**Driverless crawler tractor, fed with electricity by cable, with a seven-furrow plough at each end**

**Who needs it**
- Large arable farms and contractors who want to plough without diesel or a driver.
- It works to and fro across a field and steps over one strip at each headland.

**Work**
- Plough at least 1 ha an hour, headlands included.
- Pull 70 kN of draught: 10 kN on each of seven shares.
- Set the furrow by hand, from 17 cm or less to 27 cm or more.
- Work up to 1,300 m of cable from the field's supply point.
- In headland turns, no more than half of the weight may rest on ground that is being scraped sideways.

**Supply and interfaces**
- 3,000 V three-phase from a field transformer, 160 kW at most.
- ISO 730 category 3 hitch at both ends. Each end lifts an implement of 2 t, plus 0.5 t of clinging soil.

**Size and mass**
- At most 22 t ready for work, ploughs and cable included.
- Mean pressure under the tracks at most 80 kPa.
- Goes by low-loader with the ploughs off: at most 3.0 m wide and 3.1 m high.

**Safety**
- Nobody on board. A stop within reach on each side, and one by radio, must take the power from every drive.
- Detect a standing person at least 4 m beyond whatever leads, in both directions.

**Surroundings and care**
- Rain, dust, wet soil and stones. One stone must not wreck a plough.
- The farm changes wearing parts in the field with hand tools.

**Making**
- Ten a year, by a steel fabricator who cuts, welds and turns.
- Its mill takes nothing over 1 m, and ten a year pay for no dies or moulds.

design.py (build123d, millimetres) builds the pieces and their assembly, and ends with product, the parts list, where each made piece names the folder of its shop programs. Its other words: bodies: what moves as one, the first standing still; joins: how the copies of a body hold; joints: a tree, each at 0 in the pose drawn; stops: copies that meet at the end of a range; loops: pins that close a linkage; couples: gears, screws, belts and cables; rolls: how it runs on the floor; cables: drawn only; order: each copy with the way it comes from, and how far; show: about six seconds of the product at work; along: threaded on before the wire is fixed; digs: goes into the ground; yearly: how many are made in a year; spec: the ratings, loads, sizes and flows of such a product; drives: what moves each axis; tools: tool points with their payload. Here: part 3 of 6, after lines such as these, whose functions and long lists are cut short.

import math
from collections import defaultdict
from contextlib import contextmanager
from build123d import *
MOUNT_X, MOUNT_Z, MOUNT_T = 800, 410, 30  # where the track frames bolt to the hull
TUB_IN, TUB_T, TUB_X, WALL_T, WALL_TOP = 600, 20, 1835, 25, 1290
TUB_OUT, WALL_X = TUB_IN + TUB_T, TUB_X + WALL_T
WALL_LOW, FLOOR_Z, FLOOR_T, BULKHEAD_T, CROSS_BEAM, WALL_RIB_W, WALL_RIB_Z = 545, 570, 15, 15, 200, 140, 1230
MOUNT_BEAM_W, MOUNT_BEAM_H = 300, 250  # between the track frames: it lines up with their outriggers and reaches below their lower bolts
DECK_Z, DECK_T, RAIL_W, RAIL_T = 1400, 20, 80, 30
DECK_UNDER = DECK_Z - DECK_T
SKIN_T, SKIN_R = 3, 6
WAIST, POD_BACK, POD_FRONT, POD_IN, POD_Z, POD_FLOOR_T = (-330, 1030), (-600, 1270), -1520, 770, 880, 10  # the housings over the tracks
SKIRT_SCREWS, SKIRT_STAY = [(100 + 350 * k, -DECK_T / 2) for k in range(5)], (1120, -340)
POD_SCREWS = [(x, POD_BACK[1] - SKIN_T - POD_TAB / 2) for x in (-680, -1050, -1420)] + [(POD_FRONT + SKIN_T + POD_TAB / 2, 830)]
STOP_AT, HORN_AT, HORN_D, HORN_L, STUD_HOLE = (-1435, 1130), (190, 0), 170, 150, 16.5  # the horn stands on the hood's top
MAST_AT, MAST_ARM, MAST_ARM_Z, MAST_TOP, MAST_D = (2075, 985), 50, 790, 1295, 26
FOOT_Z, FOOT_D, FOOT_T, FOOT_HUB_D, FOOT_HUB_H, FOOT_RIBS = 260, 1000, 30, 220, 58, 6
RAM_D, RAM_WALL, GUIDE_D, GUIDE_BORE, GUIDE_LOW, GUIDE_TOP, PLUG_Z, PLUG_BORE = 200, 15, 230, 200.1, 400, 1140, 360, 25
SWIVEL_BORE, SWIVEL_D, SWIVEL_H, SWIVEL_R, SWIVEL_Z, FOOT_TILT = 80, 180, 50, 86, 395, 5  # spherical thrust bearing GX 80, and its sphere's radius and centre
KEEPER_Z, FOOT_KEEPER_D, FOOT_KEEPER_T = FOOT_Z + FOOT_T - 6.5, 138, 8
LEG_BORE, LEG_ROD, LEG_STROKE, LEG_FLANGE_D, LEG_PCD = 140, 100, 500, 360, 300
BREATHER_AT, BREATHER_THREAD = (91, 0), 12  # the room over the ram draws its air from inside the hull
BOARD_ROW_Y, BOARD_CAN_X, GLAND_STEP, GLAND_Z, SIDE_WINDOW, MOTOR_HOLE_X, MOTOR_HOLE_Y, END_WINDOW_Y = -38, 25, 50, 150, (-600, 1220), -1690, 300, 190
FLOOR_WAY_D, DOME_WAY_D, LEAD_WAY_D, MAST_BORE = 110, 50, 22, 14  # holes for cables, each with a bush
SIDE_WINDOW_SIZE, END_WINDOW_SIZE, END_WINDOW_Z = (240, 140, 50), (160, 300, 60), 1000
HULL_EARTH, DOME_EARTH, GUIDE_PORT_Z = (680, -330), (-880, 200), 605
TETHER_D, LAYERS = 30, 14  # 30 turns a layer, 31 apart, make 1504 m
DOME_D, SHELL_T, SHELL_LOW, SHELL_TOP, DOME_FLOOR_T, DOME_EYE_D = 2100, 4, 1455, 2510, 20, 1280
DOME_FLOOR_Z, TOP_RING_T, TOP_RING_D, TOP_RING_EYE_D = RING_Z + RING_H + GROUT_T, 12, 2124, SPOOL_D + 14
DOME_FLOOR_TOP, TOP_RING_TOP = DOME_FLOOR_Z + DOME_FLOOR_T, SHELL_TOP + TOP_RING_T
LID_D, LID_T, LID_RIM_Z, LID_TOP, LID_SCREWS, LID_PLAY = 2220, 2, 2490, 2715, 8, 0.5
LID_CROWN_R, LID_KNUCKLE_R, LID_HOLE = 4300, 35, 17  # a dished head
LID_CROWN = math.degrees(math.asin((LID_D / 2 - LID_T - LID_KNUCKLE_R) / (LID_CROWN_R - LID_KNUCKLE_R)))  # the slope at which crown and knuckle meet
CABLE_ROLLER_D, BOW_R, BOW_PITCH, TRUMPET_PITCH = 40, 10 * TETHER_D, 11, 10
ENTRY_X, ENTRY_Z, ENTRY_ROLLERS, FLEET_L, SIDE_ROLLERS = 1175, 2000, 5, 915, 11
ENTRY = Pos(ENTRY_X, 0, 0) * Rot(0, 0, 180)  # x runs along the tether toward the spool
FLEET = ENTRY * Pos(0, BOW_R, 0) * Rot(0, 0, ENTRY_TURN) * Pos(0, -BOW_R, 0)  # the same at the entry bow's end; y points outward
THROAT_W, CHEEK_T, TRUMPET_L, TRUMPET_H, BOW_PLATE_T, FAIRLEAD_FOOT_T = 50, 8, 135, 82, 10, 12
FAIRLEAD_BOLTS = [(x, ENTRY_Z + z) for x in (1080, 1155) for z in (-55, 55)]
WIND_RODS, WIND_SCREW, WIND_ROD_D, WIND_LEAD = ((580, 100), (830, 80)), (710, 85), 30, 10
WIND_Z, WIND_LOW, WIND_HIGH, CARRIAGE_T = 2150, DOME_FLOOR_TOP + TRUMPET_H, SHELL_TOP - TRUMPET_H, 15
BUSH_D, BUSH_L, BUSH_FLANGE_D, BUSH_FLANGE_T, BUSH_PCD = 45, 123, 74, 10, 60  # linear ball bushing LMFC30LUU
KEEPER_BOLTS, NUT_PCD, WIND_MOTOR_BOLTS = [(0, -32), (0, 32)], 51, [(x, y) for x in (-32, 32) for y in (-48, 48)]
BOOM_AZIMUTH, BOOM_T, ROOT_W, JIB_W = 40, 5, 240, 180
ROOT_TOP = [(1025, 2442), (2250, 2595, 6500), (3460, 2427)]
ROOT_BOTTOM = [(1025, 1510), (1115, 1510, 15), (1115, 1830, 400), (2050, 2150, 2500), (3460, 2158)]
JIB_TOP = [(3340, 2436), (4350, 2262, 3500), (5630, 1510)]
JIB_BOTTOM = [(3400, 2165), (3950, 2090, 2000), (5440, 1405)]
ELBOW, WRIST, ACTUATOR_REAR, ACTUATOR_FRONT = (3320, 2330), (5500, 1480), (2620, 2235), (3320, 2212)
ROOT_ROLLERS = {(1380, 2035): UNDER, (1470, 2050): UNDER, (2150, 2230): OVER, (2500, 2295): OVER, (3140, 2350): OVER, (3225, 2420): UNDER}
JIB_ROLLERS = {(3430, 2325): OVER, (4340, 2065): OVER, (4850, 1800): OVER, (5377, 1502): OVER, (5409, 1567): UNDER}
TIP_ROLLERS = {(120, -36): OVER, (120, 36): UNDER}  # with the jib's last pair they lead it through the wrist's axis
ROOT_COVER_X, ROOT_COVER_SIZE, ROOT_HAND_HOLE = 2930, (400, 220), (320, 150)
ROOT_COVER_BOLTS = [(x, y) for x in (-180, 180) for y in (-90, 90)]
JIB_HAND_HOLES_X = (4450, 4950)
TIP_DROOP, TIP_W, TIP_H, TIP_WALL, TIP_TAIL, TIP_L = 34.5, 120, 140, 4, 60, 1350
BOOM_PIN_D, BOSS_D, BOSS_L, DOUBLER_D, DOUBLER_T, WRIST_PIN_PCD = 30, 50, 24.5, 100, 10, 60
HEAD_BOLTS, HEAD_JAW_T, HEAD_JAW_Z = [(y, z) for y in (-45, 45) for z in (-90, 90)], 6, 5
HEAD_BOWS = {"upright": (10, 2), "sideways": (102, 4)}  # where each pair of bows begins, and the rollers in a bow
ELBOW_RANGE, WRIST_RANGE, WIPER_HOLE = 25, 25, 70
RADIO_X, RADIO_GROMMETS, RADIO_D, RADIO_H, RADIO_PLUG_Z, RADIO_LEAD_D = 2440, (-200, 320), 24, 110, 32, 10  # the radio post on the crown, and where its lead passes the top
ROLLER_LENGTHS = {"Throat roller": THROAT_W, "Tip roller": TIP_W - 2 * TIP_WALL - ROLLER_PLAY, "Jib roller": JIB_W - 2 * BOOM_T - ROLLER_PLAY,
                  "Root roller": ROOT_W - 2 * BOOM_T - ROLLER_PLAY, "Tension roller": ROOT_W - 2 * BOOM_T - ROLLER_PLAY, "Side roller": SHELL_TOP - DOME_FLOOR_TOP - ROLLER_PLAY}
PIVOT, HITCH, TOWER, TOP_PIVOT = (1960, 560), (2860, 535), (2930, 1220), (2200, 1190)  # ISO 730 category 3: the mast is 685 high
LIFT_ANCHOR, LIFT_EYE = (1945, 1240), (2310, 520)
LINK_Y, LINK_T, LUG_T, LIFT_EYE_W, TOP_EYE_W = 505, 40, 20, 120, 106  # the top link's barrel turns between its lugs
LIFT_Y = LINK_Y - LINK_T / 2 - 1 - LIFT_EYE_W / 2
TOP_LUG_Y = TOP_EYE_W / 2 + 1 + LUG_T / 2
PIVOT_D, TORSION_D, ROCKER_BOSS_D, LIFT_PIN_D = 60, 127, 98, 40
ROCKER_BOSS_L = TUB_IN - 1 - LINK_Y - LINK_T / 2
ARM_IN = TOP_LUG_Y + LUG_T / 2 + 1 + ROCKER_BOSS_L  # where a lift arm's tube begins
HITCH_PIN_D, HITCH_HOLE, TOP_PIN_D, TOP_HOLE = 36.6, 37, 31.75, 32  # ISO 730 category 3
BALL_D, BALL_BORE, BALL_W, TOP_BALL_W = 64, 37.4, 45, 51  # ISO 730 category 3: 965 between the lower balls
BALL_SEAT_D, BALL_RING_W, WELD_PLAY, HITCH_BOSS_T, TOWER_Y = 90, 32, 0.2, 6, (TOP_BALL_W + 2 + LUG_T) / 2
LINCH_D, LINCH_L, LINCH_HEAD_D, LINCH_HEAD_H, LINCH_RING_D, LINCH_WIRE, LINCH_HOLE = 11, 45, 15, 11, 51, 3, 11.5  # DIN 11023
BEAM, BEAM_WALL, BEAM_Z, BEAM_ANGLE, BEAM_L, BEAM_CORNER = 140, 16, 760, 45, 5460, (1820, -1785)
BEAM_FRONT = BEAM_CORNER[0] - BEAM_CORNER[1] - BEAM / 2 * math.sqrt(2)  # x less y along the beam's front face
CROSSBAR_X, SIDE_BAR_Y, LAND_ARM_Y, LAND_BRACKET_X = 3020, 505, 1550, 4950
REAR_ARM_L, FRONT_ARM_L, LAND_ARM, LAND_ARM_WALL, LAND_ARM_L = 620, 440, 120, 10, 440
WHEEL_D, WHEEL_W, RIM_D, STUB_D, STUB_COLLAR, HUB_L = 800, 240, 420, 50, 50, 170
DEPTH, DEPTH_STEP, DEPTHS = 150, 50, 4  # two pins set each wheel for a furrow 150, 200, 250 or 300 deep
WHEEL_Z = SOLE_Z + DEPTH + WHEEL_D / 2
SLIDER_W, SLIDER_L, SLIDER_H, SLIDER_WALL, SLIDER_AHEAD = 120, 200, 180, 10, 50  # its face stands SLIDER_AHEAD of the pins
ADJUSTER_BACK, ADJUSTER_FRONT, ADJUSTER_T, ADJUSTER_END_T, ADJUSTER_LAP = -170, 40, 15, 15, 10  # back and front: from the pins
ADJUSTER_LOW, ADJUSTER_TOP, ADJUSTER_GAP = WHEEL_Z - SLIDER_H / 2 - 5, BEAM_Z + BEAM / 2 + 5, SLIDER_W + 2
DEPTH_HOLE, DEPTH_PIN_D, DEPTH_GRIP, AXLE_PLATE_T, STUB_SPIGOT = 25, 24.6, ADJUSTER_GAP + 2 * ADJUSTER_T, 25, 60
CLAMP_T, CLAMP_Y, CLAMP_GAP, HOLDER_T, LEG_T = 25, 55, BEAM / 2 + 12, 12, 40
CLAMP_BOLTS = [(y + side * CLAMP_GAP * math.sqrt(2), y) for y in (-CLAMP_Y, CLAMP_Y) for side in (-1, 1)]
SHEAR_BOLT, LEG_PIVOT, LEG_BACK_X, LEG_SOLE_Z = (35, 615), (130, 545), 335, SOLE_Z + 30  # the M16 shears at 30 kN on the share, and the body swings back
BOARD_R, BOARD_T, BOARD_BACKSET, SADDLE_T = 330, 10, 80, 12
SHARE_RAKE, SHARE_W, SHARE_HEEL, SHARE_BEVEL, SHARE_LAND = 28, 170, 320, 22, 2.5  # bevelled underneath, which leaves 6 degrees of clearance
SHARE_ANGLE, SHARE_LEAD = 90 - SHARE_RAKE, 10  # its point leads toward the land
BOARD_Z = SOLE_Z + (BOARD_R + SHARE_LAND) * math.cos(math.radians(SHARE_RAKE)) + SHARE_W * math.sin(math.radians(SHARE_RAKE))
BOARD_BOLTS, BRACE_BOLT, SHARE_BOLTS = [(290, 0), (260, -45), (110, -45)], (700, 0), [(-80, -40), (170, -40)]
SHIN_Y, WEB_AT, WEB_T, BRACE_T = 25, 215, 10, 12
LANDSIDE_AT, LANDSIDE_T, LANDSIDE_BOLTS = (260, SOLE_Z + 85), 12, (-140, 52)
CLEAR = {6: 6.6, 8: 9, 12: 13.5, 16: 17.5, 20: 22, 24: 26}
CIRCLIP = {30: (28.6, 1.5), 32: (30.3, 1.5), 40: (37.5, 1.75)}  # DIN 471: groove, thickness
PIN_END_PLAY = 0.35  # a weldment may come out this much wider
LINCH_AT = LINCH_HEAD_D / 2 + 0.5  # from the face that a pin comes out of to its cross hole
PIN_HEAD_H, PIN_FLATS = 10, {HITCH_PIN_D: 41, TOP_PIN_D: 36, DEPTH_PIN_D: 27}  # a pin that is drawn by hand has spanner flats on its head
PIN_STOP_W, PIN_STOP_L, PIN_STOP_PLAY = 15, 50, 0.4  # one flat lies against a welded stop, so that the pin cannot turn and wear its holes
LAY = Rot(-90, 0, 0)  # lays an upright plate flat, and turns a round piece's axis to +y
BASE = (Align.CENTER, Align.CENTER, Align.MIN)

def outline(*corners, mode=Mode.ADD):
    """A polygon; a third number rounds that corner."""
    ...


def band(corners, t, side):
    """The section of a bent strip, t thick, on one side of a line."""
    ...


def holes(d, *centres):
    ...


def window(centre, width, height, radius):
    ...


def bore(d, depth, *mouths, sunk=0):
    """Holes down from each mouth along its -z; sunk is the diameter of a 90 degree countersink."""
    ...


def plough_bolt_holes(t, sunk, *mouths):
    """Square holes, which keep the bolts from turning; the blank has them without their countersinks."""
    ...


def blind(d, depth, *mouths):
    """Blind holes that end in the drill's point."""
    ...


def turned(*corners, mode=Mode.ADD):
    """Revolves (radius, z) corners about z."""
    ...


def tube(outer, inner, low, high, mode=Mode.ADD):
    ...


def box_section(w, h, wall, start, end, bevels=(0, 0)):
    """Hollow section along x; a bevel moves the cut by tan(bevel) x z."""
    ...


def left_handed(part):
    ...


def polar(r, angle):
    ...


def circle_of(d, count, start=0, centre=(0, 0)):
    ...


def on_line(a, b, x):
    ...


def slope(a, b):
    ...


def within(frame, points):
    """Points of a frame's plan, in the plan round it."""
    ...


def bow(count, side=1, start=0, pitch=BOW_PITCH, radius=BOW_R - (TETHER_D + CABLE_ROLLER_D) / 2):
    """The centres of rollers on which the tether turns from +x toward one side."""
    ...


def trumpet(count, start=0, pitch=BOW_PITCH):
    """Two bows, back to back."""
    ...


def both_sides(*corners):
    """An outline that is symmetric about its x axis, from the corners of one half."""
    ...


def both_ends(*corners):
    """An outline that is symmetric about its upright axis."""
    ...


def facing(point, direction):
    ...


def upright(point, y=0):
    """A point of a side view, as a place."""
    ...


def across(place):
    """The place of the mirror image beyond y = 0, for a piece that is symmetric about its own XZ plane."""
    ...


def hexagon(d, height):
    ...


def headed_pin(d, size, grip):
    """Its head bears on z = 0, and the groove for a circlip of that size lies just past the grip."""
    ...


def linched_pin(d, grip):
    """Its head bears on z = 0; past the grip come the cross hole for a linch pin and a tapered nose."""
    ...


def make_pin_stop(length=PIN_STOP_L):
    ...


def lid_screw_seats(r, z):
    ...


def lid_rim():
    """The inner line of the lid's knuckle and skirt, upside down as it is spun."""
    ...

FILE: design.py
def make_dome_lid():
    rim, deep = lid_rim(), LID_CROWN_R + 2 * LID_T
    with BuildPart() as lid:
        with Locations((0, 0, LID_CROWN_R)):
            Sphere(LID_CROWN_R + LID_T, rotation=(0, -90, 0))
            Sphere(LID_CROWN_R, rotation=(0, -90, 0), mode=Mode.SUBTRACT)
            Cone(deep * math.tan(math.radians(LID_CROWN)), 0, deep, align=(Align.CENTER, Align.CENTER, Align.MAX), mode=Mode.INTERSECT)
        with BuildSketch(Plane.XZ):
            with BuildLine():
                add(rim)
                offset(amount=LID_T, side=Side.RIGHT)
            make_face()
        revolve(axis=Axis.Z)
        Hole(LID_HOLE / 2)
        bore(CLEAR[6], 6, *lid_screw_seats(LID_D / 2, LID_TOP - SHELL_TOP - TOP_RING_T / 2))
    return lid.part


def make_lid_antenna():
    with BuildPart() as antenna:
        turned((0, -16), (8, -16), (8, 0), (60, 0), (60, 70, 45), (0, 70))
    return antenna.part


def make_thin_nut():  # ISO 4035 M16
    with BuildPart() as nut:
        hexagon(16, 8)
        Cylinder(8, 8, align=BASE, mode=Mode.SUBTRACT)
    return nut.part


# ---- fairlead and level-wind

TRUMPET = trumpet(3, pitch=TRUMPET_PITCH)
FOOT_Y = BOOM_T + FAIRLEAD_FOOT_T - ROOT_W / 2  # the inner face of the fairlead's foot


def make_fairlead_foot():
    with BuildPart() as foot:
        with BuildSketch(Plane.XZ):
            outline((1060, ENTRY_Z - 75, 10), (ENTRY_X, ENTRY_Z - 75, 10), (ENTRY_X, ENTRY_Z + 75, 10), (1060, ENTRY_Z + 75, 10))
            holes(12, *FAIRLEAD_BOLTS)
        extrude(amount=FAIRLEAD_FOOT_T / 2, both=True)
    return foot.part


def make_bow_plate():
    with BuildPart() as plate:
        with BuildSketch():
            outline((ENTRY_X, FOOT_Y), (ENTRY_X, 25, 15), (1020, 25, 200), *within(FLEET, [(0, 0), (0, 62)]), (1003, FOOT_Y - 9, 10), (1055, FOOT_Y - 9), (1055, FOOT_Y))
            holes(CLEAR[8], *within(ENTRY, bow(ENTRY_ROLLERS)))
        extrude(amount=BOW_PLATE_T / 2, both=True)
    return plate.part


def make_trumpet_cheek():
    """x runs from the throat to the mouth."""
    with BuildPart() as cheek:
        with BuildSketch(Plane.XZ):
            outline(*both_sides((0, 52), (90, TRUMPET_H), (TRUMPET_L, TRUMPET_H, 10)))
            holes(CLEAR[8], *TRUMPET)
        extrude(amount=CHEEK_T / 2, both=True)
    return cheek.part


def make_guide_rod():
    with BuildPart() as rod:
        Cylinder(WIND_ROD_D / 2, TOP_RING_TOP - DOME_FLOOR_TOP, align=BASE)
        blind(12, 30, Rot(180, 0, 0))
    return rod.part


def make_carriage_plate():
    (x0, y0), (x1, y1), edge, r = *WIND_RODS, THROAT_W / 2 + CHEEK_T, BUSH_FLANGE_D / 2 + 2
    with BuildPart() as plate:
        with BuildSketch():
            outline((x0 - r, y0 - r, 30), (x0 - r, y0 + r + 3, 30), (x1 + r, y1 + r - 3, 35), (x1 + r, y1 - 15), (FLEET_L - 5, edge), (FLEET_L - TRUMPET_L, edge))
            holes(BUSH_D, *WIND_RODS)
            holes(28, WIND_SCREW)
            holes(6, *circle_of(NUT_PCD, 4, 45, WIND_SCREW), *[at for rod in WIND_RODS for at in circle_of(BUSH_PCD, 4, 45, rod)])
        extrude(amount=-CARRIAGE_T)
    return plate.part


def make_bearing_keeper():
    """Carries the ball screw's thrust under its bearing's outer ring."""
    with BuildPart() as keeper:
        with BuildSketch():
            RectangleRounded(56, 86, 10)
            holes(33, (0, 0))
            holes(CLEAR[6], *KEEPER_BOLTS)
        extrude(amount=-6)
    return keeper.part


def make_carriage_bush():
    """Its flange lies in the middle, and stands on z = 0."""
    with BuildPart() as bush:
        tube(BUSH_D - 0.04, WIND_ROD_D + 0.02, (BUSH_FLANGE_T - BUSH_L) / 2, (BUSH_FLANGE_T + BUSH_L) / 2)
        tube(BUSH_FLANGE_D, BUSH_D - 1, 0, BUSH_FLANGE_T)
        bore(CLEAR[6], BUSH_FLANGE_T, *[Pos(x, y, BUSH_FLANGE_T) for x, y in circle_of(BUSH_PCD, 4, 45)])
    return bush.part


def make_ball_screw():
    top = TOP_RING_TOP - DOME_FLOOR_Z
    with BuildPart() as screw:
        turned((0, 0), (8, 0), (8.505, 1), (8.505, 12), (11, 12), (11, 16), (12.5, 16), (12.5, top), (6.99, top), (6.99, top + 44), (6, top + 45), (0, top + 45))
        with Locations((6.5, 0, top + 5)):
            Box(5, 4.96, 35, align=BASE)  # key, DIN 6885
    return screw.part


def make_ball_nut():
    with BuildPart() as nut:
        turned((12.55, 0), (31, 0), (31, 12), (20, 12), (20, 70), (12.55, 70))
        bore(CLEAR[6], 12, *[Pos(x, y, 12) for x, y in circle_of(NUT_PCD, 4, 45)])
    return nut.part


def make_wind_motor():
    with BuildPart() as motor:
        Box(84, 116, 6, align=BASE)
        Box(80, 76, 60, align=BASE)  # worm gearbox
        with Locations(Pos(-40, 0, 40) * Rot(0, -90, 0)):
            Cylinder(32, 190, align=BASE)
        tube(30.1, 0, 0, 52.1, mode=Mode.SUBTRACT)
        tube(40.1, 0, 19.9, 32.1, mode=Mode.SUBTRACT)
        bore(CLEAR[6], 6, *[Pos(x, y, 6) for x, y in WIND_MOTOR_BOLTS])
    return motor.part


def make_wind_motor_sleeve():
    with BuildPart() as sleeve:
        turned((7, 0), (15, 0), (15, 20), (20, 20), (20, 32), (15, 32), (15, 52), (7, 52))
        with Locations((6.8, 0, 0)):
            Box(5, 5, 52, align=BASE, mode=Mode.SUBTRACT)  # keyway
    return sleeve.part


# ================================================================ boom

def make_root_side(fairlead=False):
    with BuildPart() as side:
        with BuildSketch(Plane.XZ):
            outline(*ROOT_TOP[:-1], (*ROOT_TOP[-1], 110), (*ROOT_BOTTOM[-1], 130), *reversed(ROOT_BOTTOM[:-1]))
            holes(BOOM_PIN_D, ELBOW, ACTUATOR_REAR)
            holes(CLEAR[8], *ROOT_ROLLERS)
            if fairlead:
                holes(CLEAR[12], *FAIRLEAD_BOLTS)
        extrude(amount=BOOM_T / 2, both=True)
    return side.part


def make_fairlead_side():
    return make_root_side(fairlead=True)


def under_strip(line, x):
    """A place on the last flat of a bottom strip, with z outward."""
    return upright(on_line(*line[-2:], x)) * Rot(0, -slope(*line[-2:]), 0) * Rot(180, 0, 0)


def boom_strip(line, end_x, width, side):
    with BuildSketch(Plane.XZ) as section:
        band([*line[:-1], on_line(*line[-2:], end_x)], BOOM_T, side)
    extrude(section.sketch, amount=width / 2 - BOOM_T, both=True)


def on_crown(x, depth=0):
    """A place on the root's rolled top, or depth under it, with z outward."""
    start, (*corner, radius), end = ROOT_TOP
    rise, fall = slope(start, corner), slope(corner, end)
    centre = Vector(corner) + Vector(polar(radius / math.cos(math.radians(rise - fall) / 2), (rise + fall) / 2 - 90))
    return upright((centre.X, centre.Y)) * Rot(0, math.degrees(math.asin((x - centre.X) / radius)), 0) * Pos(0, 0, radius - depth)


def make_root_top():
    with BuildPart() as strip:
        boom_strip(ROOT_TOP, ELBOW[0] - 60, ROOT_W, Side.RIGHT)
        bore(STUD_HOLE, BOOM_T + 1, on_crown(RADIO_X))
        bore(LEAD_WAY_D, BOOM_T + 1, *[on_crown(RADIO_X + x) for x in RADIO_GROMMETS])
    return strip.part


def make_root_bottom():
    seat = under_strip(ROOT_BOTTOM, ROOT_COVER_X)
    with BuildPart() as strip:
        boom_strip([on_line(*ROOT_BOTTOM[:2], ROOT_BOTTOM[0][0] + 5), *ROOT_BOTTOM[1:]], ELBOW[0] - 70, ROOT_W, Side.LEFT)
        with BuildSketch(Plane(seat)):
            RectangleRounded(*ROOT_HAND_HOLE, 40)
        extrude(amount=-BOOM_T, mode=Mode.SUBTRACT)
        bore(6, BOOM_T, *[seat * Pos(x, y, 0) for x, y in ROOT_COVER_BOLTS])
    return strip.part


def make_root_cover():
    with BuildPart() as cover:
        with BuildSketch():
            RectangleRounded(*ROOT_COVER_SIZE, 15)
            holes(CLEAR[6], *ROOT_COVER_BOLTS)
        extrude(amount=SKIN_T)
    return cover.part


def doubler(screws):
    """Gives a pin three times the bearing that the boom's side has."""
    with BuildPart() as ring:
        with BuildSketch():
            Circle(DOUBLER_D / 2)
            holes(BOOM_PIN_D, (0, 0))
            if screws:
                holes(8, *circle_of(WRIST_PIN_PCD, 4, 45))
        extrude(amount=DOUBLER_T)
    return ring.part


def make_elbow_doubler():
    return doubler(screws=False)


def make_wrist_doubler():
    return doubler(screws=True)


def make_radio_post():
    """A stub aerial on a foot, which has a socket each way for the bus."""
    r, foot = RADIO_D / 2, RADIO_PLUG_Z + 12
    with BuildPart() as post:
        turned((0, -16), (8, -16), (8, 0), (r + 10, 0), (r + 10, 6), (r + 5, 10), (r + 5, foot), (r, foot + 6), (r, RADIO_H, 6), (0, RADIO_H))
        with Locations((0, 0, RADIO_PLUG_Z)):
            Cylinder(8, 2 * RADIO_D + 20, rotation=(0, 90, 0))
    return post.part


def make_jib_side():
    with BuildPart() as side:
        with BuildSketch(Plane.XZ):
            outline((ELBOW[0] - 60, 2430, 50), *JIB_TOP[:-1], (*JIB_TOP[-1], 80), (5540, 1300, 50), (5410, 1310, 10), on_line(*JIB_BOTTOM[-2:], 5380), *reversed(JIB_BOTTOM[:-1]), (ELBOW[0] - 50, 2168, 45))
            holes(BOSS_D, ELBOW)
            holes(BOOM_PIN_D, WRIST, ACTUATOR_FRONT)
            holes(CLEAR[8], *JIB_ROLLERS)
        extrude(amount=BOOM_T / 2, both=True)
    return side.part


def make_jib_top():
    with BuildPart() as strip:
        boom_strip(JIB_TOP, WRIST[0] - 30, JIB_W, Side.RIGHT)
    return strip.part


def make_jib_bottom():
    with BuildPart() as strip:
        boom_strip(JIB_BOTTOM, WRIST[0] - 180, JIB_W, Side.LEFT)
        with BuildSketch(*[Plane(under_strip(JIB_BOTTOM, x)) for x in JIB_HAND_HOLES_X]):
            SlotOverall(200, 110)  # a hand holds the rollers and leads the tether; soil falls out
        extrude(amount=-BOOM_T, mode=Mode.SUBTRACT)
    return strip.part


def make_wrist_stop():
    with BuildPart() as stop:
        Box(50, JIB_W - 2 * BOOM_T, 20)
    return stop.part


def make_hinge_boss():
    with BuildPart() as boss:
        turned((17, -4), (BOSS_D / 2 - 0.2, -4), (BOSS_D / 2 - 0.2, 0), (32, 0), (32, BOSS_L), (17.5, BOSS_L), (17, BOSS_L - 0.5))
    return boss.part


def make_tip_tube():
    with BuildPart() as tip:
        box_section(TIP_W, TIP_H, TIP_WALL, -TIP_TAIL, TIP_L)
        bore(BOSS_D, TIP_W, facing((0, TIP_W / 2, 0), (0, 1, 0)))
        bore(CLEAR[8], TIP_W, *[facing((x, TIP_W / 2, z), (0, 1, 0)) for x, z in TIP_ROLLERS])
    return tip.part


def head_flange(width, screw_hole, wiper=False):
    with BuildSketch(Plane.XZ) as section:
        RectangleRounded(width, 215, 10)
        holes(WIPER_HOLE, (0, 0)) if wiper else window((0, 0), TIP_W - 20, TIP_H - 14, 25)
        holes(screw_hole, *HEAD_BOLTS)
    extrude(section.sketch, amount=CHEEK_T / 2, both=True)


def make_tip_flange():
    with BuildPart() as flange:
        head_flange(TIP_W + 20, CLEAR[8])
    return flange.part


def make_head_base():
    with BuildPart() as base:
        head_flange(ROOT_W + 10, 8, wiper=True)
    return base.part


def make_tether_wiper():
    """Buttons into the head's base. Its lip strips the soil off the tether as it comes in, and that falls out between the rollers."""
    r, lip, back = WIPER_HOLE / 2, TETHER_D / 2, -CHEEK_T
    with BuildPart() as wiper:
        turned((lip, 12), (lip + 1.5, 12), (r - 9, 4), (r + 5, 4), (r + 5, 0), (r, 0), (r, back), (r + 2, back), (r - 1, back - 5), (r - 8, back - 5), (r - 8, -2))
    return wiper.part


HEAD = Pos(TIP_L + 2 * CHEEK_T, 0, 0)  # on the tip
HEAD_ROLLERS = {way: trumpet(count, start) for way, (start, count) in HEAD_BOWS.items()}  # for 22 degrees up or down and 44 to each side


def make_head_cheek():
    with BuildPart() as cheek:
        with BuildSketch(Plane.XZ):
            outline((0, -100), (120, -110, 60), (240, -200, 15), (315, -40, 40), (290, 102, 20), (0, 105))
            holes(CLEAR[8], *HEAD_ROLLERS["upright"])
        extrude(amount=BOOM_T / 2, both=True)
    return cheek.part


def make_head_jaw():
    """Notched between its two bows, where the tether leaves upward or downward."""
    half = ROOT_W / 2 - BOOM_T
    with BuildPart() as jaw:
        with BuildSketch():
            outline((150, 0, 15), *both_sides((185, -30), (235, -50), (285, -80, 10), (285, -half), (108, -half)))
            holes(CLEAR[8], *HEAD_ROLLERS["sideways"])
        extrude(amount=HEAD_JAW_T / 2, both=True)
    return jaw.part


def make_root_pin():
    with BuildPart() as pin:
        headed_pin(BOOM_PIN_D - 0.2, BOOM_PIN_D, ROOT_W)
    return pin.part


def make_elbow_pin():
    with BuildPart() as pin:
        headed_pin(BOOM_PIN_D - 0.2, BOOM_PIN_D, ROOT_W + 2 * DOUBLER_T)
    return pin.part


def make_jib_pin():
    with BuildPart() as pin:
        headed_pin(BOOM_PIN_D - 0.2, BOOM_PIN_D, JIB_W)
    return pin.part


def make_wrist_pin():
    """One from each side, so that the tether passes through the hinge's axis."""
    r, end = BOOM_PIN_D / 2 - 0.05, (TIP_W - JIB_W) / 2 - DOUBLER_T
    with BuildPart() as pin:
        turned((0, 8), (39, 8), (40, 7), (40, 0), (r, 0), (r, end + 1), (r - 1, end), (0, end))
        bore(CLEAR[8], 8, *[Pos(x, y, 8) for x, y in circle_of(WRIST_PIN_PCD, 4, 45)])
    return pin.part


# ================================================================ cylinders and hitch

def cylinder_eye(x, pin, width, ball):
    with Locations(Pos(x, 0, 0) * LAY):
        if ball:
            Cylinder(1.15 * pin, 42)
        Cylinder((0.7 if ball else 0.9) * pin, width)
        Cylinder(pin / 2, width, mode=Mode.SUBTRACT)


def chamber(bore, stroke, closed, neck, **_):
    """Where a cylinder's bore begins and ends, from its rear pin; neck is what stays out of the barrel."""
    gland = closed - neck - 0.5 * bore
    return gland - stroke - 0.6 * bore, gland


def ports(size):
    base, gland = chamber(**size)
    return base + 25, gland


def make_barrel(bore, rod, stroke, closed, pin, eyes, neck, balls=False):
    """Along x from its rear pin, with its ports up."""
    size = dict(bore=bore, stroke=stroke, closed=closed, neck=neck)
    (base, gland), front, outer = chamber(**size), closed - neck, 0.575 * bore
    with BuildPart() as barrel:
        with BuildSketch():
            outline((0, 0), (0, 0.6 * pin), (pin, 0.6 * pin), (1.2 * pin, outer), (front, outer), (front, rod / 2 + 0.05), (gland, rod / 2 + 0.05), (gland, bore / 2), (base, bore / 2), (base, 0))
        revolve(axis=Axis.X)
        with Locations(*[(x, 0, outer - 4) for x in ports(size)]):
            Cylinder(13, 16, align=BASE)
        cylinder_eye(0, pin, eyes[0], balls)
    return barrel.part


def make_rod(bore, rod, stroke, closed, pin, eyes, neck, balls=False):
    base, gland = chamber(bore, stroke, closed, neck)
    with BuildPart() as ram:
        with BuildSketch():
            outline((base, 0), (base, bore / 2 - 0.05), (gland - stroke, bore / 2 - 0.05), (gland - stroke, rod / 2), (closed, rod / 2), (closed, 0))
        revolve(axis=Axis.X)
        cylinder_eye(closed, pin, eyes[1], balls)
    return ram.part


def make_lower_link():
    (px, pz), (hx, hz), (ex, ez) = PIVOT, HITCH, LIFT_EYE
    with BuildPart() as link:
        with BuildSketch(Plane.XZ):
            outline((px - 82, pz + 95, 80), (ex + 60, ez + 60, 300), (2560, 520, 200), (hx + 50, hz + 90, 60), (hx + 85, hz - 55, 60), (2560, 385, 300), (px - 82, pz - 75, 80))
            holes(ROCKER_BOSS_D + 1, PIVOT)
            holes(LIFT_PIN_D, LIFT_EYE)
            holes(BALL_SEAT_D + WELD_PLAY, HITCH)
        extrude(amount=LINK_T / 2, both=True)
    return link.part


def make_ball_socket():
    with BuildPart() as ring:
        Cylinder(BALL_SEAT_D / 2, BALL_RING_W)
        Sphere(BALL_D / 2 + 0.05, mode=Mode.SUBTRACT)
    return ring.part


def make_hitch_ball():
    with BuildPart() as ball:
        Sphere(BALL_D / 2)
        tube(BALL_D + 2, BALL_BORE, -BALL_W / 2, BALL_W / 2, mode=Mode.INTERSECT)
    return ball.part


def make_lift_lever():
    (px, pz), (ex, ez) = PIVOT, LIFT_EYE
    with BuildPart() as lever:
        with BuildSketch(Plane.XZ):
            outline((px - 84, pz + 96, 82), (ex + 55, ez + 45, 40), (ex + 55, ez - 55, 40), (px - 84, pz - 85, 82))
            holes(TORSION_D + 0.2, PIVOT)
            holes(LIFT_PIN_D, LIFT_EYE)
        extrude(amount=LUG_T / 2, both=True)
    return lever.part


def make_torsion_tube():
    with BuildPart() as torsion:
        tube(TORSION_D, ROCKER_BOSS_D + 1, ARM_IN, LINK_Y - LINK_T / 2)
    return torsion.part


def make_rocker_boss():
    r, reach = ROCKER_BOSS_D / 2, ROCKER_BOSS_L
    with BuildPart() as boss:
        turned((32.5, -LINK_T), (r - 1, -LINK_T), (r, 1 - LINK_T), (r, 0), (55, 0), (55, reach), (33.5, reach), (32.5, reach - 1))
    return boss.part


def make_pivot_shaft():
    with BuildPart() as shaft:
        Cylinder(PIVOT_D / 2 - 0.05, 2 * TUB_OUT)
        blind(16, 32, *[facing((0, 0, side * TUB_OUT), (0, 0, side)) for side in (-1, 1)])
    return shaft.part


LIFT_GRIP, ANCHOR_GRIP = LIFT_EYE_W + 2 + LUG_T + LINK_T, LIFT_EYE_W + 2 + 2 * LUG_T
HITCH_GRIP, TOP_GRIP, TOWER_GRIP = BALL_W + 1 + 2 * (HITCH_BOSS_T + LUG_T), 2 * TOP_LUG_Y + LUG_T, 2 * TOWER_Y + LUG_T


def make_lift_pin():
    with BuildPart() as pin:
        headed_pin(LIFT_PIN_D - 0.2, LIFT_PIN_D, LIFT_GRIP)
    return pin.part


def make_anchor_pin():
    with BuildPart() as pin:
        headed_pin(LIFT_PIN_D - 0.2, LIFT_PIN_D, ANCHOR_GRIP)
    return pin.part


def make_hitch_pin():
    with BuildPart() as pin:
        linched_pin(HITCH_PIN_D, HITCH_GRIP)
    return pin.part


def make_top_pin():
    with BuildPart() as pin:
        headed_pin(TOP_PIN_D, TOP_HOLE, TOP_GRIP)
    return pin.part


def make_tower_pin():
    with BuildPart() as pin:
        linched_pin(TOP_PIN_D, TOWER_GRIP)
    return pin.part

# ================================================================ plough frame

FRAME_TUBES = {  # length, and the bevel at each end
    "beam": (BEAM_L, (BEAM_ANGLE / 2, 0)),
    "rear arm": (REAR_ARM_L, (0, -BEAM_ANGLE / 2)),
    "front arm": (FRONT_ARM_L, (0, -BEAM_ANGLE / 2)),
    "crossbar": (SIDE_BAR_Y + BEAM / 2 - CROSSBAR_X + BEAM_FRONT, (-BEAM_ANGLE, 0)),
    "side bar": (SIDE_BAR_Y + BEAM_FRONT - CROSSBAR_X - BEAM / 2, (0, BEAM_ANGLE)),
}


def frame_tube(name):
    length, bevels = FRAME_TUBES[name]
    with BuildPart() as member:
        box_section(BEAM, BEAM, BEAM_WALL, 0, length, bevels)
    return member.part


def make_plough_beam():
    return frame_tube("beam")


def make_rear_wheel_arm():
    return frame_tube("rear arm")


def make_front_wheel_arm():
    return frame_tube("front arm")


def make_crossbar():
    return frame_tube("crossbar")


def make_side_bar():
    return frame_tube("side bar")


def make_land_wheel_bracket():
    with BuildPart() as bracket:
        box_section(LAND_ARM, LAND_ARM, LAND_ARM_WALL, 0, LAND_ARM_Y + BEAM_FRONT - LAND_BRACKET_X, (0, BEAM_ANGLE))
    return bracket.part


def make_land_wheel_arm():
    with BuildPart() as arm:
        box_section(LAND_ARM, LAND_ARM, LAND_ARM_WALL, 0, LAND_ARM_L)
    return arm.part


def make_tube_cap(size=BEAM, wall=BEAM_WALL):
    with BuildPart() as cap:
        with BuildSketch():
            RectangleRounded(size - 10, size - 10, 1.5 * wall - 5)
        extrude(amount=6)
    return cap.part


def make_arm_cap():
    return make_tube_cap(LAND_ARM, LAND_ARM_WALL)


def make_tower_plate():
    (x, z), top, front = TOWER, BEAM_Z + BEAM / 2, CROSSBAR_X - BEAM / 2
    with BuildPart() as plate:
        with BuildSketch(Plane.XZ):
            outline((x - 80, z + 80, 70), (x + 85, z + 80, 70), (3150, top + 50, 420), (3650, top + 20), (3650, top), (front, top), (front, top - 100), (2840, top - 60, 40), (2895, 1070, 300))
            holes(TOP_HOLE, TOWER)
        extrude(amount=LUG_T / 2, both=True)
    return plate.part


def make_hitch_lug():
    (x, z), under, front = HITCH, BEAM_Z - BEAM / 2, CROSSBAR_X - BEAM / 2
    with BuildPart() as lug:
        with BuildSketch(Plane.XZ):
            outline((x - 60, z - 60, 55), (x + 60, z - 60, 55), (front + 100, under - 25), (front + 100, under), (front, under), (front, under + 100), (front - 30, under + 100), (x - 60, z + 50, 55))
            holes(HITCH_HOLE, HITCH)
        extrude(amount=LUG_T / 2, both=True)
    return lug.part


def make_hitch_boss():
    """Keeps the ball off the lug, so that the plough can lean."""
    with BuildPart() as boss:
        tube(60, HITCH_HOLE, 0, HITCH_BOSS_T)
    return boss.part


# ================================================================ gauge wheel; its adjuster is open toward +y, and the pins lie in y = 0

DEPTH_PINS = (-DEPTH_STEP, DEPTH_STEP)  # under and over the axle


def make_adjuster_cheek():
    with BuildPart() as cheek:
        with BuildSketch(Plane.XZ):
            outline((ADJUSTER_BACK, ADJUSTER_LOW), (ADJUSTER_FRONT, ADJUSTER_LOW), (ADJUSTER_FRONT, ADJUSTER_TOP), (ADJUSTER_BACK, ADJUSTER_TOP))
            holes(DEPTH_HOLE, *[(0, WHEEL_Z + k * DEPTH_STEP) for k in range(-1, DEPTHS + 1)])
        extrude(amount=ADJUSTER_T / 2, both=True)
    return cheek.part


def make_adjuster_back():
    with BuildPart() as back:
        with BuildSketch(Plane.XZ):
            outline(*both_ends((ADJUSTER_GAP / 2, ADJUSTER_LOW), (ADJUSTER_GAP / 2, ADJUSTER_TOP)))
        extrude(amount=ADJUSTER_T / 2, both=True)
    return back.part


def make_adjuster_end():
    with BuildPart() as end:
        with BuildSketch():
            RectangleRounded(DEPTH_GRIP + 2 * ADJUSTER_LAP, ADJUSTER_FRONT - ADJUSTER_BACK + 2 * ADJUSTER_LAP, ADJUSTER_LAP)
        extrude(amount=ADJUSTER_END_T / 2, both=True)
    return end.part


def make_wheel_slider():
    with BuildPart() as slider:
        box_section(SLIDER_W, SLIDER_L, SLIDER_WALL, -SLIDER_H / 2, SLIDER_H / 2)
        bore(DEPTH_HOLE, SLIDER_W, *[facing((x, SLIDER_W / 2, SLIDER_L / 2 - SLIDER_AHEAD), (0, 1, 0)) for x in DEPTH_PINS])
    return slider.part


def make_depth_pin():
    with BuildPart() as pin:
        linched_pin(DEPTH_PIN_D, DEPTH_GRIP)
    return pin.part


def make_depth_pin_stop():
    """Runs along the whole row of holes."""
    return make_pin_stop((DEPTHS + 1) * DEPTH_STEP + DEPTH_HOLE)


def make_axle_plate():
    """Spreads the stub axle's moment to the corners of the tube under it."""
    with BuildPart() as plate:
        with BuildSketch():
            RectangleRounded(SLIDER_H - 20, SLIDER_W - 10, 15)
            holes(STUB_SPIGOT, (0, 0))
        extrude(amount=-AXLE_PLATE_T)
    return plate.part


def make_stub_axle():
    r, spigot, end = STUB_D / 2 - 0.05, STUB_SPIGOT / 2 - 0.2, STUB_COLLAR + HUB_L + 0.5
    with BuildPart() as stub:
        turned((0, 5 - AXLE_PLATE_T), (spigot - 1, 5 - AXLE_PLATE_T), (spigot, 6 - AXLE_PLATE_T), (spigot, 0), (35, 0), (35, STUB_COLLAR), (r, STUB_COLLAR), (r, end - 1), (r - 1, end), (0, end))
        blind(16, 32, Pos(0, 0, end))
    return stub.part


def make_end_washer():
    with BuildPart() as washer:
        tube(75, CLEAR[16], 0, 8)
    return washer.part


def make_wheel_rim():
    r, half = RIM_D / 2, WHEEL_W / 2 - 25
    with BuildPart() as rim:
        turned(*both_sides((STUB_D / 2, HUB_L / 2), (50, HUB_L / 2), (55, 30), (100, 6), (r - 25, 6), (r - 6, half - 20), (r - 6, half + 6), (r + 15, half + 6), (r + 15, half), (r, half)))
    return rim.part


def make_tyre():
    r, half = WHEEL_D / 2, WHEEL_W / 2
    with BuildPart() as tyre:
        turned(*both_sides((RIM_D / 2, half - 25), (RIM_D / 2 + 16, half - 25), (RIM_D / 2 + 60, half, 60), (r, half, 55)))
    return tyre.part


# ================================================================ plough body; its leg stands in y = 0 under the beam

BOARD_FRAME = Rot(0, 0, -BEAM_ANGLE)  # x runs along the mouldboard to its tail, y into its back
BOARD_AXIS = Pos(0, BOARD_BACKSET - BOARD_R, BOARD_Z)


def on_board(along, angle, depth=0):
    """A place on the working face, or depth under it, with z toward the soil."""
    return BOARD_AXIS * Rot(angle, 0, 0) * Pos(along, BOARD_R + depth, 0) * Rot(90, 0, 0)


SHARE_SEAT = on_board(0, -SHARE_ANGLE)
BOARD_SEATS, BRACE_SEAT = [on_board(*at) for at in BOARD_BOLTS], on_board(*BRACE_BOLT)


def curved_plate(depth, t, shin_y, top, run, heel, corners):
    """Plate that follows the mouldboard from the angle top down to the share, and runs on straight under it.
    Its shin lies in the upright plane at shin_y; its heel and other corners are as seen from the soil."""
    point = lambda place: (place.position.Y, place.position.Z)
    shin = lambda place: (place.position.Y - shin_y * math.sqrt(2), place.position.Z)
    head, middle, knee = (on_board(0, angle, depth) for angle in (top, 0, -SHARE_ANGLE))
    toe = SHARE_SEAT * Pos(0, -run, -depth)
    rim = [*[shin(knee)] * (run > 0), shin(toe), (heel, toe.position.Z), *corners, shin(head)]
    with BuildLine(Plane.YZ.offset(-300)) as section:
        ThreePointArc(point(on_board(0, 60, depth)), point(middle), point(knee))
        if run:
            Line(point(knee), point(SHARE_SEAT * Pos(0, -SHARE_W, -depth)))
    with BuildPart() as stencil:
        with BuildSketch(Plane.XZ):
            with BuildLine():
                FilletPolyline(*[c[:2] for c in rim], radius=[c[2] if len(c) > 2 else 0 for c in rim[1:-1]])
                ThreePointArc(shin(head), shin(middle), shin(knee))
            make_face()
        extrude(amount=500, both=True)
    for edge in section.edges():
        for face in (Face.extrude(edge, (1400, 0, 0)) & stencil.part).faces():
            thicken(face, t if face.normal_at().Y > 0 else -t)


def make_mouldboard(sunk=True):
    with BuildPart() as board:
        curved_plate(0, BOARD_T, SHIN_Y, 20, 0, SHARE_HEEL, [(540, 140, 600), (970, 380, 70), (790, 490, 300), (420, 515, 1500)])
        plough_bolt_holes(BOARD_T, sunk, *BOARD_SEATS, BRACE_SEAT)
    return board.part


def make_frog():
    with BuildPart() as frog:
        curved_plate(BOARD_T, SADDLE_T, LEG_T / 4, 10, 70, SHARE_HEEL - 30, [(340, 140), (340, 400)])
        bore(CLEAR[12], SADDLE_T + 1, *[seat * Pos(0, 0, -BOARD_T) for seat in BOARD_SEATS], *[SHARE_SEAT * Pos(x, y, -BOARD_T) for x, y in SHARE_BOLTS])
    return frog.part


def make_share(sunk=True):
    shin = lambda y: (SHARE_SEAT * Pos(0, y, 0)).position.Y - SHIN_Y * math.sqrt(2)
    with BuildPart() as share:
        with BuildSketch():
            outline((shin(-1), -1), (shin(-SHARE_W) - SHARE_LEAD, -SHARE_W), (SHARE_HEEL + 7, -SHARE_W), (SHARE_HEEL, -1))
        extrude(amount=-BOARD_T)
        split(bisect_by=Plane(Pos(0, -SHARE_W, -SHARE_LAND) * Rot(-SHARE_BEVEL, 0, 0)), keep=Keep.TOP)
        plough_bolt_holes(BOARD_T, sunk, *[Pos(x, y, 0) for x, y in SHARE_BOLTS])
    return share.part


def make_front_mouldboard(sunk=True):
    return left_handed(make_mouldboard(sunk))


def make_front_frog():
    return left_handed(make_frog())


def make_front_share(sunk=True):
    return left_handed(make_share(sunk))


FROG_BACK_R = BOARD_R + BOARD_T + SADDLE_T


def make_plough_leg():
    with BuildPart() as leg:
        with BuildSketch(Plane.XZ):
            outline((-100, 660, 15), (180, 660, 120), (LEG_BACK_X, 470, 300), (LEG_BACK_X, LEG_SOLE_Z, 20), (-100, LEG_SOLE_Z, 15))
            with Locations((math.sqrt(2) * BOARD_AXIS.position.Y + LEG_T / 2, BOARD_Z)):
                Ellipse(math.sqrt(2) * FROG_BACK_R, FROG_BACK_R, mode=Mode.SUBTRACT)  # the frog lies along this edge
            holes(16.5, SHEAR_BOLT)
            holes(20.5, LEG_PIVOT)
            holes(CLEAR[12], *[(LANDSIDE_AT[0] + x, LANDSIDE_AT[1]) for x in LANDSIDE_BOLTS])
        extrude(amount=LEG_T / 2, both=True)
    return leg.part


def make_frog_web():
    back = WEB_AT - WEB_T / 2 - LEG_T / 2 * math.sqrt(2)
    with BuildPart() as web:
        with BuildSketch(Plane.XZ):
            outline((-60, LEG_SOLE_Z + 20), (back, LEG_SOLE_Z + 20), (back, BOARD_Z + 50), (-60, BOARD_Z + 50))
            holes(2 * FROG_BACK_R, (BOARD_AXIS.position.Y, BOARD_Z))
        extrude(amount=WEB_T / 2, both=True)
    return web.part


def brace_line():
    """In plan: from the leg's back to the mouldboard's tail."""
    on_back = lambda along: tuple((BOARD_FRAME * on_board(along, 0, BOARD_T)).position)[:2]
    return [(LEG_BACK_X, 0), (LEG_BACK_X + 80, 0, 16), (*on_back(BRACE_BOLT[0] - 70), 16 + BRACE_T), on_back(BRACE_BOLT[0] + 30)]


def make_brace():
    with BuildPart() as brace:
        with BuildSketch(Plane.XZ):
            band(brace_line(), BRACE_T, Side.LEFT)
        extrude(amount=20, both=True)
        bore(CLEAR[12], BRACE_T + 1, LAY.inverse() * Pos(0, 0, -BOARD_Z) * BOARD_FRAME * on_board(*BRACE_BOLT, BOARD_T))
    return brace.part


def make_landside(sunk=True):
    with BuildPart() as landside:
        with BuildSketch():
            outline(*both_sides((-250, 45), (260, 60, 15)))
        extrude(amount=-LANDSIDE_T)
        plough_bolt_holes(LANDSIDE_T, sunk, *[Pos(x, 0, 0) for x in LANDSIDE_BOLTS])
    return landside.part


def make_clamp_plate():
    with BuildPart() as plate:
        with BuildSketch(Plane.XZ):
            outline(*[(y + side * (CLAMP_GAP * math.sqrt(2) + 53), y, 15) for y, side in ((-90, -1), (-90, 1), (90, 1), (90, -1))])
            holes(CLEAR[20], *CLAMP_BOLTS)
        extrude(amount=CLAMP_T / 2, both=True)
    return plate.part


def make_holder_cheek():
    top = BEAM_Z - BEAM / 2 - CLAMP_T
    with BuildPart() as cheek:
        with BuildSketch(Plane.XZ):
            outline((-115, top), (115, top), (190, 555, 35), (135, 485, 35), (-115, 610, 30))
            holes(16.5, SHEAR_BOLT)
            holes(20.5, LEG_PIVOT)
        extrude(amount=HOLDER_T / 2, both=True)
    return cheek.part


# ================================================================ where each copy goes, and in which order

UP, DOWN, REARWARD, FORWARD, RIGHT, LEFT = (0, 0, 1), (0, 0, -1), (1, 0, 0), (-1, 0, 0), (0, 1, 0), (0, -1, 0)
HERE, FLIP, ALONG_Y = Location(), Rot(180, 0, 0), Rot(0, 0, 90)
places, bodies, joins, joints, loops, couples, stops, drives = defaultdict(list), defaultdict(list, hull=[]), [], [], [], [], [], []
PIN_CIRCLIP = {"Lift pin": LIFT_PIN_D, "Anchor pin": LIFT_PIN_D, "Top pin": TOP_HOLE}
order, barrels = [], {}
open_groups = [order]


def rounded(vector):
    return [round(c, 4) + 0.0 for c in vector]


class Bench:
    """Sets copies on one body, in one frame or in its mirror image, and notes each step of the assembly."""

    def __init__(self, body, frame=HERE, mirrored=False):
        self.body, self.frame, self.mirrored = body, frame, mirrored

    def at(self, place=HERE, body=None):
        return Bench(body or self.body, self.place(place), self.mirrored)

    def place(self, place):
        return self.frame * (across(place) if self.mirrored else place)

    def point(self, *point):
        return rounded(self.place(Pos(*point)).position)

    def way(self, way):
        return rounded((self.place(Pos(*way)).position - self.frame.position).normalized())

    def move(self, move):
        return rounded(self.place(Pos(*move)).position - self.frame.position)

    def copy(self, piece, place=HERE, body=None, **held):
        """held: the kind of join, and the copies that it joins this one to."""
        places[piece].append(self.place(place))
        name = f"{piece}-{len(places[piece])}"
        bodies[body or self.body].append(name)
        joins.extend([name, other, kind] for kind, others in held.items() for other in ([others] if isinstance(others, str) else others))
        return name

    def put(self, names, way=UP, travel=400):
        """way: where the copies come from, or a list of moves from their place outward."""
        route = {"path": [self.move(move) for move in way]} if isinstance(way, list) else {"from": self.way(way), "travel": travel}
        open_groups[-1].append({"put": names, **(route if open_groups[-1] else {})})

    def fit(self, piece, place=HERE, way=UP, travel=400, body=None, **held):
        name = self.copy(piece, place, body, **held)
        self.put([name], way, travel)
        return name

    def insert(self, piece, *spots, travel=120, **held):
        """Screws and pins, each from along its own z."""
        sets = defaultdict(list)
        for spot in spots:
            sets[tuple(rounded(Plane(spot).z_dir))].append(self.copy(piece, spot, **held))
        for way, names in sets.items():
            self.put(names, way, travel)
        return [name for names in sets.values() for name in names]

    def pin(self, piece, centre, grip, side=-1):
        """A headed pin along y from that side, and its circlip."""
        head = centre * Pos(0, side * grip / 2, 0) * Rot(-90 * side, 0, 0)
        name = self.insert(piece, head, travel=grip + 40)[0]
        size = PIN_CIRCLIP.get(piece, BOOM_PIN_D)
        self.insert(f"Circlip {size}", head * Pos(0, 0, -grip - PIN_END_PLAY - 0.05 - CIRCLIP[size][1]) * FLIP, travel=12, snap=name)
        return name

    def linched_pin(self, piece, centre, d, grip, side=-1):
        """A pin that is drawn by hand, along y from that side; its linch pin goes in from above and clips shut round its end."""
        head = centre * Pos(0, side * grip / 2, 0) * Rot(-90 * side, 0, -90 * side)
        name = self.insert(piece, head, travel=grip + 40)[0]
        seat = head * Pos(d / 2, 0, -grip - LINCH_AT) * Rot(0, 90, 0)
        self.put([self.copy("Linch pin", seat, clamp=name), self.copy("Linch pin ring", seat)], UP, LINCH_L + 5)

    def pin_stop(self, piece, centre, d, grip, plate, side=-1):
        """Beside the head of such a pin, toward +x."""
        self.insert(piece, centre * Pos(PIN_FLATS[d] / 2 + PIN_STOP_PLAY + PIN_STOP_W / 2, side * grip / 2, 0) * Rot(-90 * side, 0, 90), weld=plate)

    def joint(self, name, kind, on, at, axis, travel=None, **more):
        """The joint that moves the body of the same name."""
        axis = -Vector(axis) if self.mirrored and kind == "hinge" else axis
        joints.append({"name": name, "type": kind, "on": on, "moves": name, "at": self.point(*at), "axis": self.way(axis), **({"range": rounded(travel)} if travel else {}), **more})

    def roller(self, piece, seat, way, travel=400):
        """A cable roller on its axle, which lies along the seat's z."""
        body = f"cable roller {sum(len(places[name]) for name in ROLLER_LENGTHS) + 1}"
        self.put([self.copy(f"{piece} axle", seat), self.copy(piece, seat, body)], way, travel)
        self.at(seat).joint(body, "hinge", self.body, (0, 0, 0), UP)

    def axle_screws(self, seats, gap, walls):
        """Through the walls that stand so far apart, into both ends of each roller's axle."""
        for turn, wall in zip((FLIP, HERE), walls):
            self.insert(f"Bolt M8x{min(length for length in (16, 20, 25, 30) if length >= wall + 10)}, thread lock", *[seat * turn * Pos(0, 0, gap / 2 + wall) for seat in seats], travel=32)


@contextmanager
def group(name, bench, way=UP, travel=400):
    """What is built aside, and then put in as one."""
    steps = []
    open_groups.append(steps)
    yield
    open_groups.pop()
    open_groups[-1].append({"group": name, "steps": steps})
    bench.put([f"@{name}"], way, travel)


def spots(points, z, turn=HERE):
    return [Pos(x, y, z) * turn for x, y in points]


def swung(point, angle):
    """A point of the lower link when it is raised."""
    x, z = polar(math.dist(PIVOT, point), slope(PIVOT, point) + angle)
    return PIVOT[0] + x, PIVOT[1] + z


def lift_for(rise):
    """The angle of the lower links that raises their balls so far."""
    return math.degrees(math.asin((HITCH[1] + rise - PIVOT[1]) / math.dist(PIVOT, HITCH))) - slope(PIVOT, HITCH)


hull = Bench("hull")
ENDS = {"rear": hull, "front": Bench("hull", Rot(0, 0, 180), True)}
SIDES = {"left": hull, "right": Bench("hull", mirrored=True)}  # each is drawn at -y
FLANKS = (hull, SIDES["right"])  # for what is drawn at +y


def weld_hull():
    floor = hull.fit("Hull floor", Pos(0, 0, FLOOR_Z))
    guide = hull.fit("Leg guide", travel=800, weld=floor)
    for angle in (20, 160, 200, 340):
        hull.fit("Guide gusset", Rot(0, 0, angle), weld=(floor, guide))
    hull.fit("Guide flange", Pos(0, 0, GUIDE_TOP), weld=guide)
    sides = [flank.fit("Hull side", Pos(0, TUB_IN + TUB_T / 2, 0), RIGHT, weld=floor) for flank in FLANKS]
    for end in ENDS.values():
        end.fit("Cross beam", Pos((GUIDE_D + CROSS_BEAM) / 2, 0, FLOOR_Z - FLOOR_T - CROSS_BEAM / 2) * ALONG_Y, DOWN, weld=(floor, *sides, guide))  # takes the leg's thrust
        end.fit("Mount beam", Pos(MOUNT_X, 0, FLOOR_Z - FLOOR_T - MOUNT_BEAM_H / 2) * ALONG_Y, DOWN, weld=(floor, *sides))  # takes the track frames
        end.fit("Bulkhead", Pos(MOUNT_X, 0, 0) * ALONG_Y, travel=900, weld=(floor, *sides))
        wall = end.fit("End wall", Pos(TUB_X + WALL_T / 2, 0, 0) * ALONG_Y, REARWARD, weld=(floor, *sides))
        end.fit("Wall rib", Pos(TUB_X - WALL_RIB_W / 2, 0, WALL_RIB_Z), weld=(wall, *sides))
        for side in (-1, 1):
            end.fit("Spine", Pos(0, side * TOP_LUG_Y, 0), travel=700, weld=wall)
            for y in (-1, 1):
                end.fit("Cylinder lug", Pos(0, side * LIFT_Y + y * (ANCHOR_GRIP - LUG_T) / 2, 0), REARWARD, weld=wall)
    for flank, side in zip(FLANKS, sides):
        flank.fit("Deck rail", Pos(0, TUB_IN - RAIL_W / 2, DECK_UNDER - RAIL_T / 2), weld=side)
        arm = flank.fit("Mast arm", Pos(MAST_AT[0], 0, MAST_ARM_Z) * ALONG_Y, RIGHT, weld=side)
        flank.fit("Mast", Pos(*MAST_AT), weld=arm)
        pod = flank.fit("Housing floor", Pos(0, 0, POD_Z - POD_FLOOR_T / 2) * LAY, RIGHT, weld=side)
        flank.fit("Housing back", Pos(WAIST[0] - 22 - POD_FLOOR_T / 2, 0, 0) * ALONG_Y, travel=600, weld=(pod, side))
        flank.fit("Skirt stay", Pos(0, 0, DECK_Z + SKIRT_STAY[1]) * LAY, RIGHT, weld=side)
        wall = flank.fit("Housing wall" if flank.mirrored else "Cooler wall", Pos(0, 0, (POD_Z + DECK_Z - SKIN_T) / 2) * LAY, travel=600, weld=pod)
        for spot in spots(POD_SCREWS, DECK_Z - SKIN_T):
            flank.fit("Housing tab", spot, weld=wall)


def line_cable_ways():
    for side in (-1, 1):
        hull.fit("Floor cable bush", Pos(MOTOR_HOLE_X, side * MOTOR_HOLE_Y, FLOOR_Z), [(0, 0, 100), (150, 0, 0), (0, 0, 900)], snap="Hull floor-1")
    for k, (flank, end) in enumerate(zip(FLANKS, ENDS.values()), 1):
        flank.insert("Side edging", upright(SIDE_WINDOW, TUB_IN) * LAY * FLIP, snap=f"Hull side-{k}")
        flank.insert("Lead grommet", Pos(MAST_AT[0], TUB_IN, MAST_ARM_Z) * LAY * FLIP, snap=f"Hull side-{k}")
        flank.fit("Mast cable bush", Pos(*MAST_AT, MAST_ARM_Z + MAST_ARM / 2 - 4) * FLIP, [(0, 0, -15), (0, 100, 0)], snap=f"Mast arm-{k}")
        for side in (-1, 1):
            end.fit("End edging", Pos(TUB_X, side * END_WINDOW_Y, END_WINDOW_Z) * ALONG_Y * LAY, [(-200, 0, 0), (0, 0, 900)], snap=f"End wall-{k}")


def fit_earth(bench):
    bench.fit("Earth lug", travel=1200)
    bench.insert("Bolt M8x16, thread lock", Pos(0, 0, 3), travel=1200)


def fit_leg():
    ram, foot = hull.at(body="leg"), hull.at(body="foot")
    hull.put([barrel := hull.copy("Leg cylinder barrel"), rod := ram.copy("Leg cylinder rod")], UP, 1000)
    hull.insert("Bolt M20x50, thread lock", *spots(circle_of(LEG_PCD, 6), GUIDE_TOP + 30))
    hull.insert("Breather", Pos(*BREATHER_AT, GUIDE_TOP + 30))
    hull.insert("Grease elbow", Pos(GUIDE_D / 2, 0, GUIDE_PORT_Z) * Rot(0, 90, 180))
    with group("ram", hull, DOWN, 900):
        ram.fit("Ram plug", way=DOWN, weld=ram.fit("Leg ram"))
    with group("foot", hull, DOWN):
        plate = foot.fit("Foot plate", Pos(0, 0, FOOT_Z))
        hub = foot.fit("Foot hub", Pos(0, 0, FOOT_Z + FOOT_T), weld=plate)
        for k in range(FOOT_RIBS):
            foot.fit("Foot rib", Rot(0, 0, 360 * k / FOOT_RIBS) * Pos(0, 0, FOOT_Z + FOOT_T), weld=(plate, hub))
        foot.put([foot.copy("Swivel cup", press=hub), ram.copy("Swivel ball")])
    ram.fit("Foot keeper", Pos(0, 0, KEEPER_Z), DOWN)
    ram.insert("Bolt M24x160, thread lock", Pos(0, 0, KEEPER_Z - FOOT_KEEPER_T) * FLIP, travel=250)
    hull.joint("leg", "slide", "hull", (0, 0, GUIDE_LOW), DOWN, (0, LEG_STROKE))
    hull.joint("foot", "ball", "leg", (0, 0, SWIVEL_Z), UP, (-FOOT_TILT, FOOT_TILT))
    stops.extend({"joint": "leg", "at": at, "between": [rod, barrel]} for at in (0, LEG_STROKE))
    # in a turn its valve holds 80 bar, so that it takes 12 t and the tracks, which steer, keep the rest; the brake is a load-holding valve
    drives.append({"joint": "leg", "by": [barrel, rod], "rated": 245000, "peak": 277000, "speed": 60, "brake": True})


def fit_cylinder(bench, piece, size, name, rear, front, y, works_on, way):
    """A cylinder between two pins: its barrel swings on the bench's body, and its rod's pin closes the loop."""
    out = math.dist(rear, front) - size["closed"]
    seat = upright(rear, y) * Rot(0, -slope(rear, front), 0)
    pair = [bench.copy(f"{piece} barrel", seat, f"{name} barrel"), bench.copy(f"{piece} rod", seat * Pos(out, 0, 0), f"{name} rod")]
    bench.put(pair, way, 700)
    barrels[name] = bench.at(seat, f"{name} barrel")
    bench.joint(f"{name} barrel", "hinge", bench.body, (rear[0], y, rear[1]), LEFT)
    bench.at(seat).joint(f"{name} rod", "slide", f"{name} barrel", (size["closed"], 0, 0), REARWARD, (-out, size["stroke"] - out))
    loops.append({"between": [f"{name} rod", works_on], "at": bench.point(front[0], y, front[1]), "axis": bench.way(RIGHT)})
    return pair


def fit_end_washer(bench):
    bench.fit("End washer", travel=60)
    bench.insert("Bolt M16x30, thread lock", Pos(0, 0, 8))
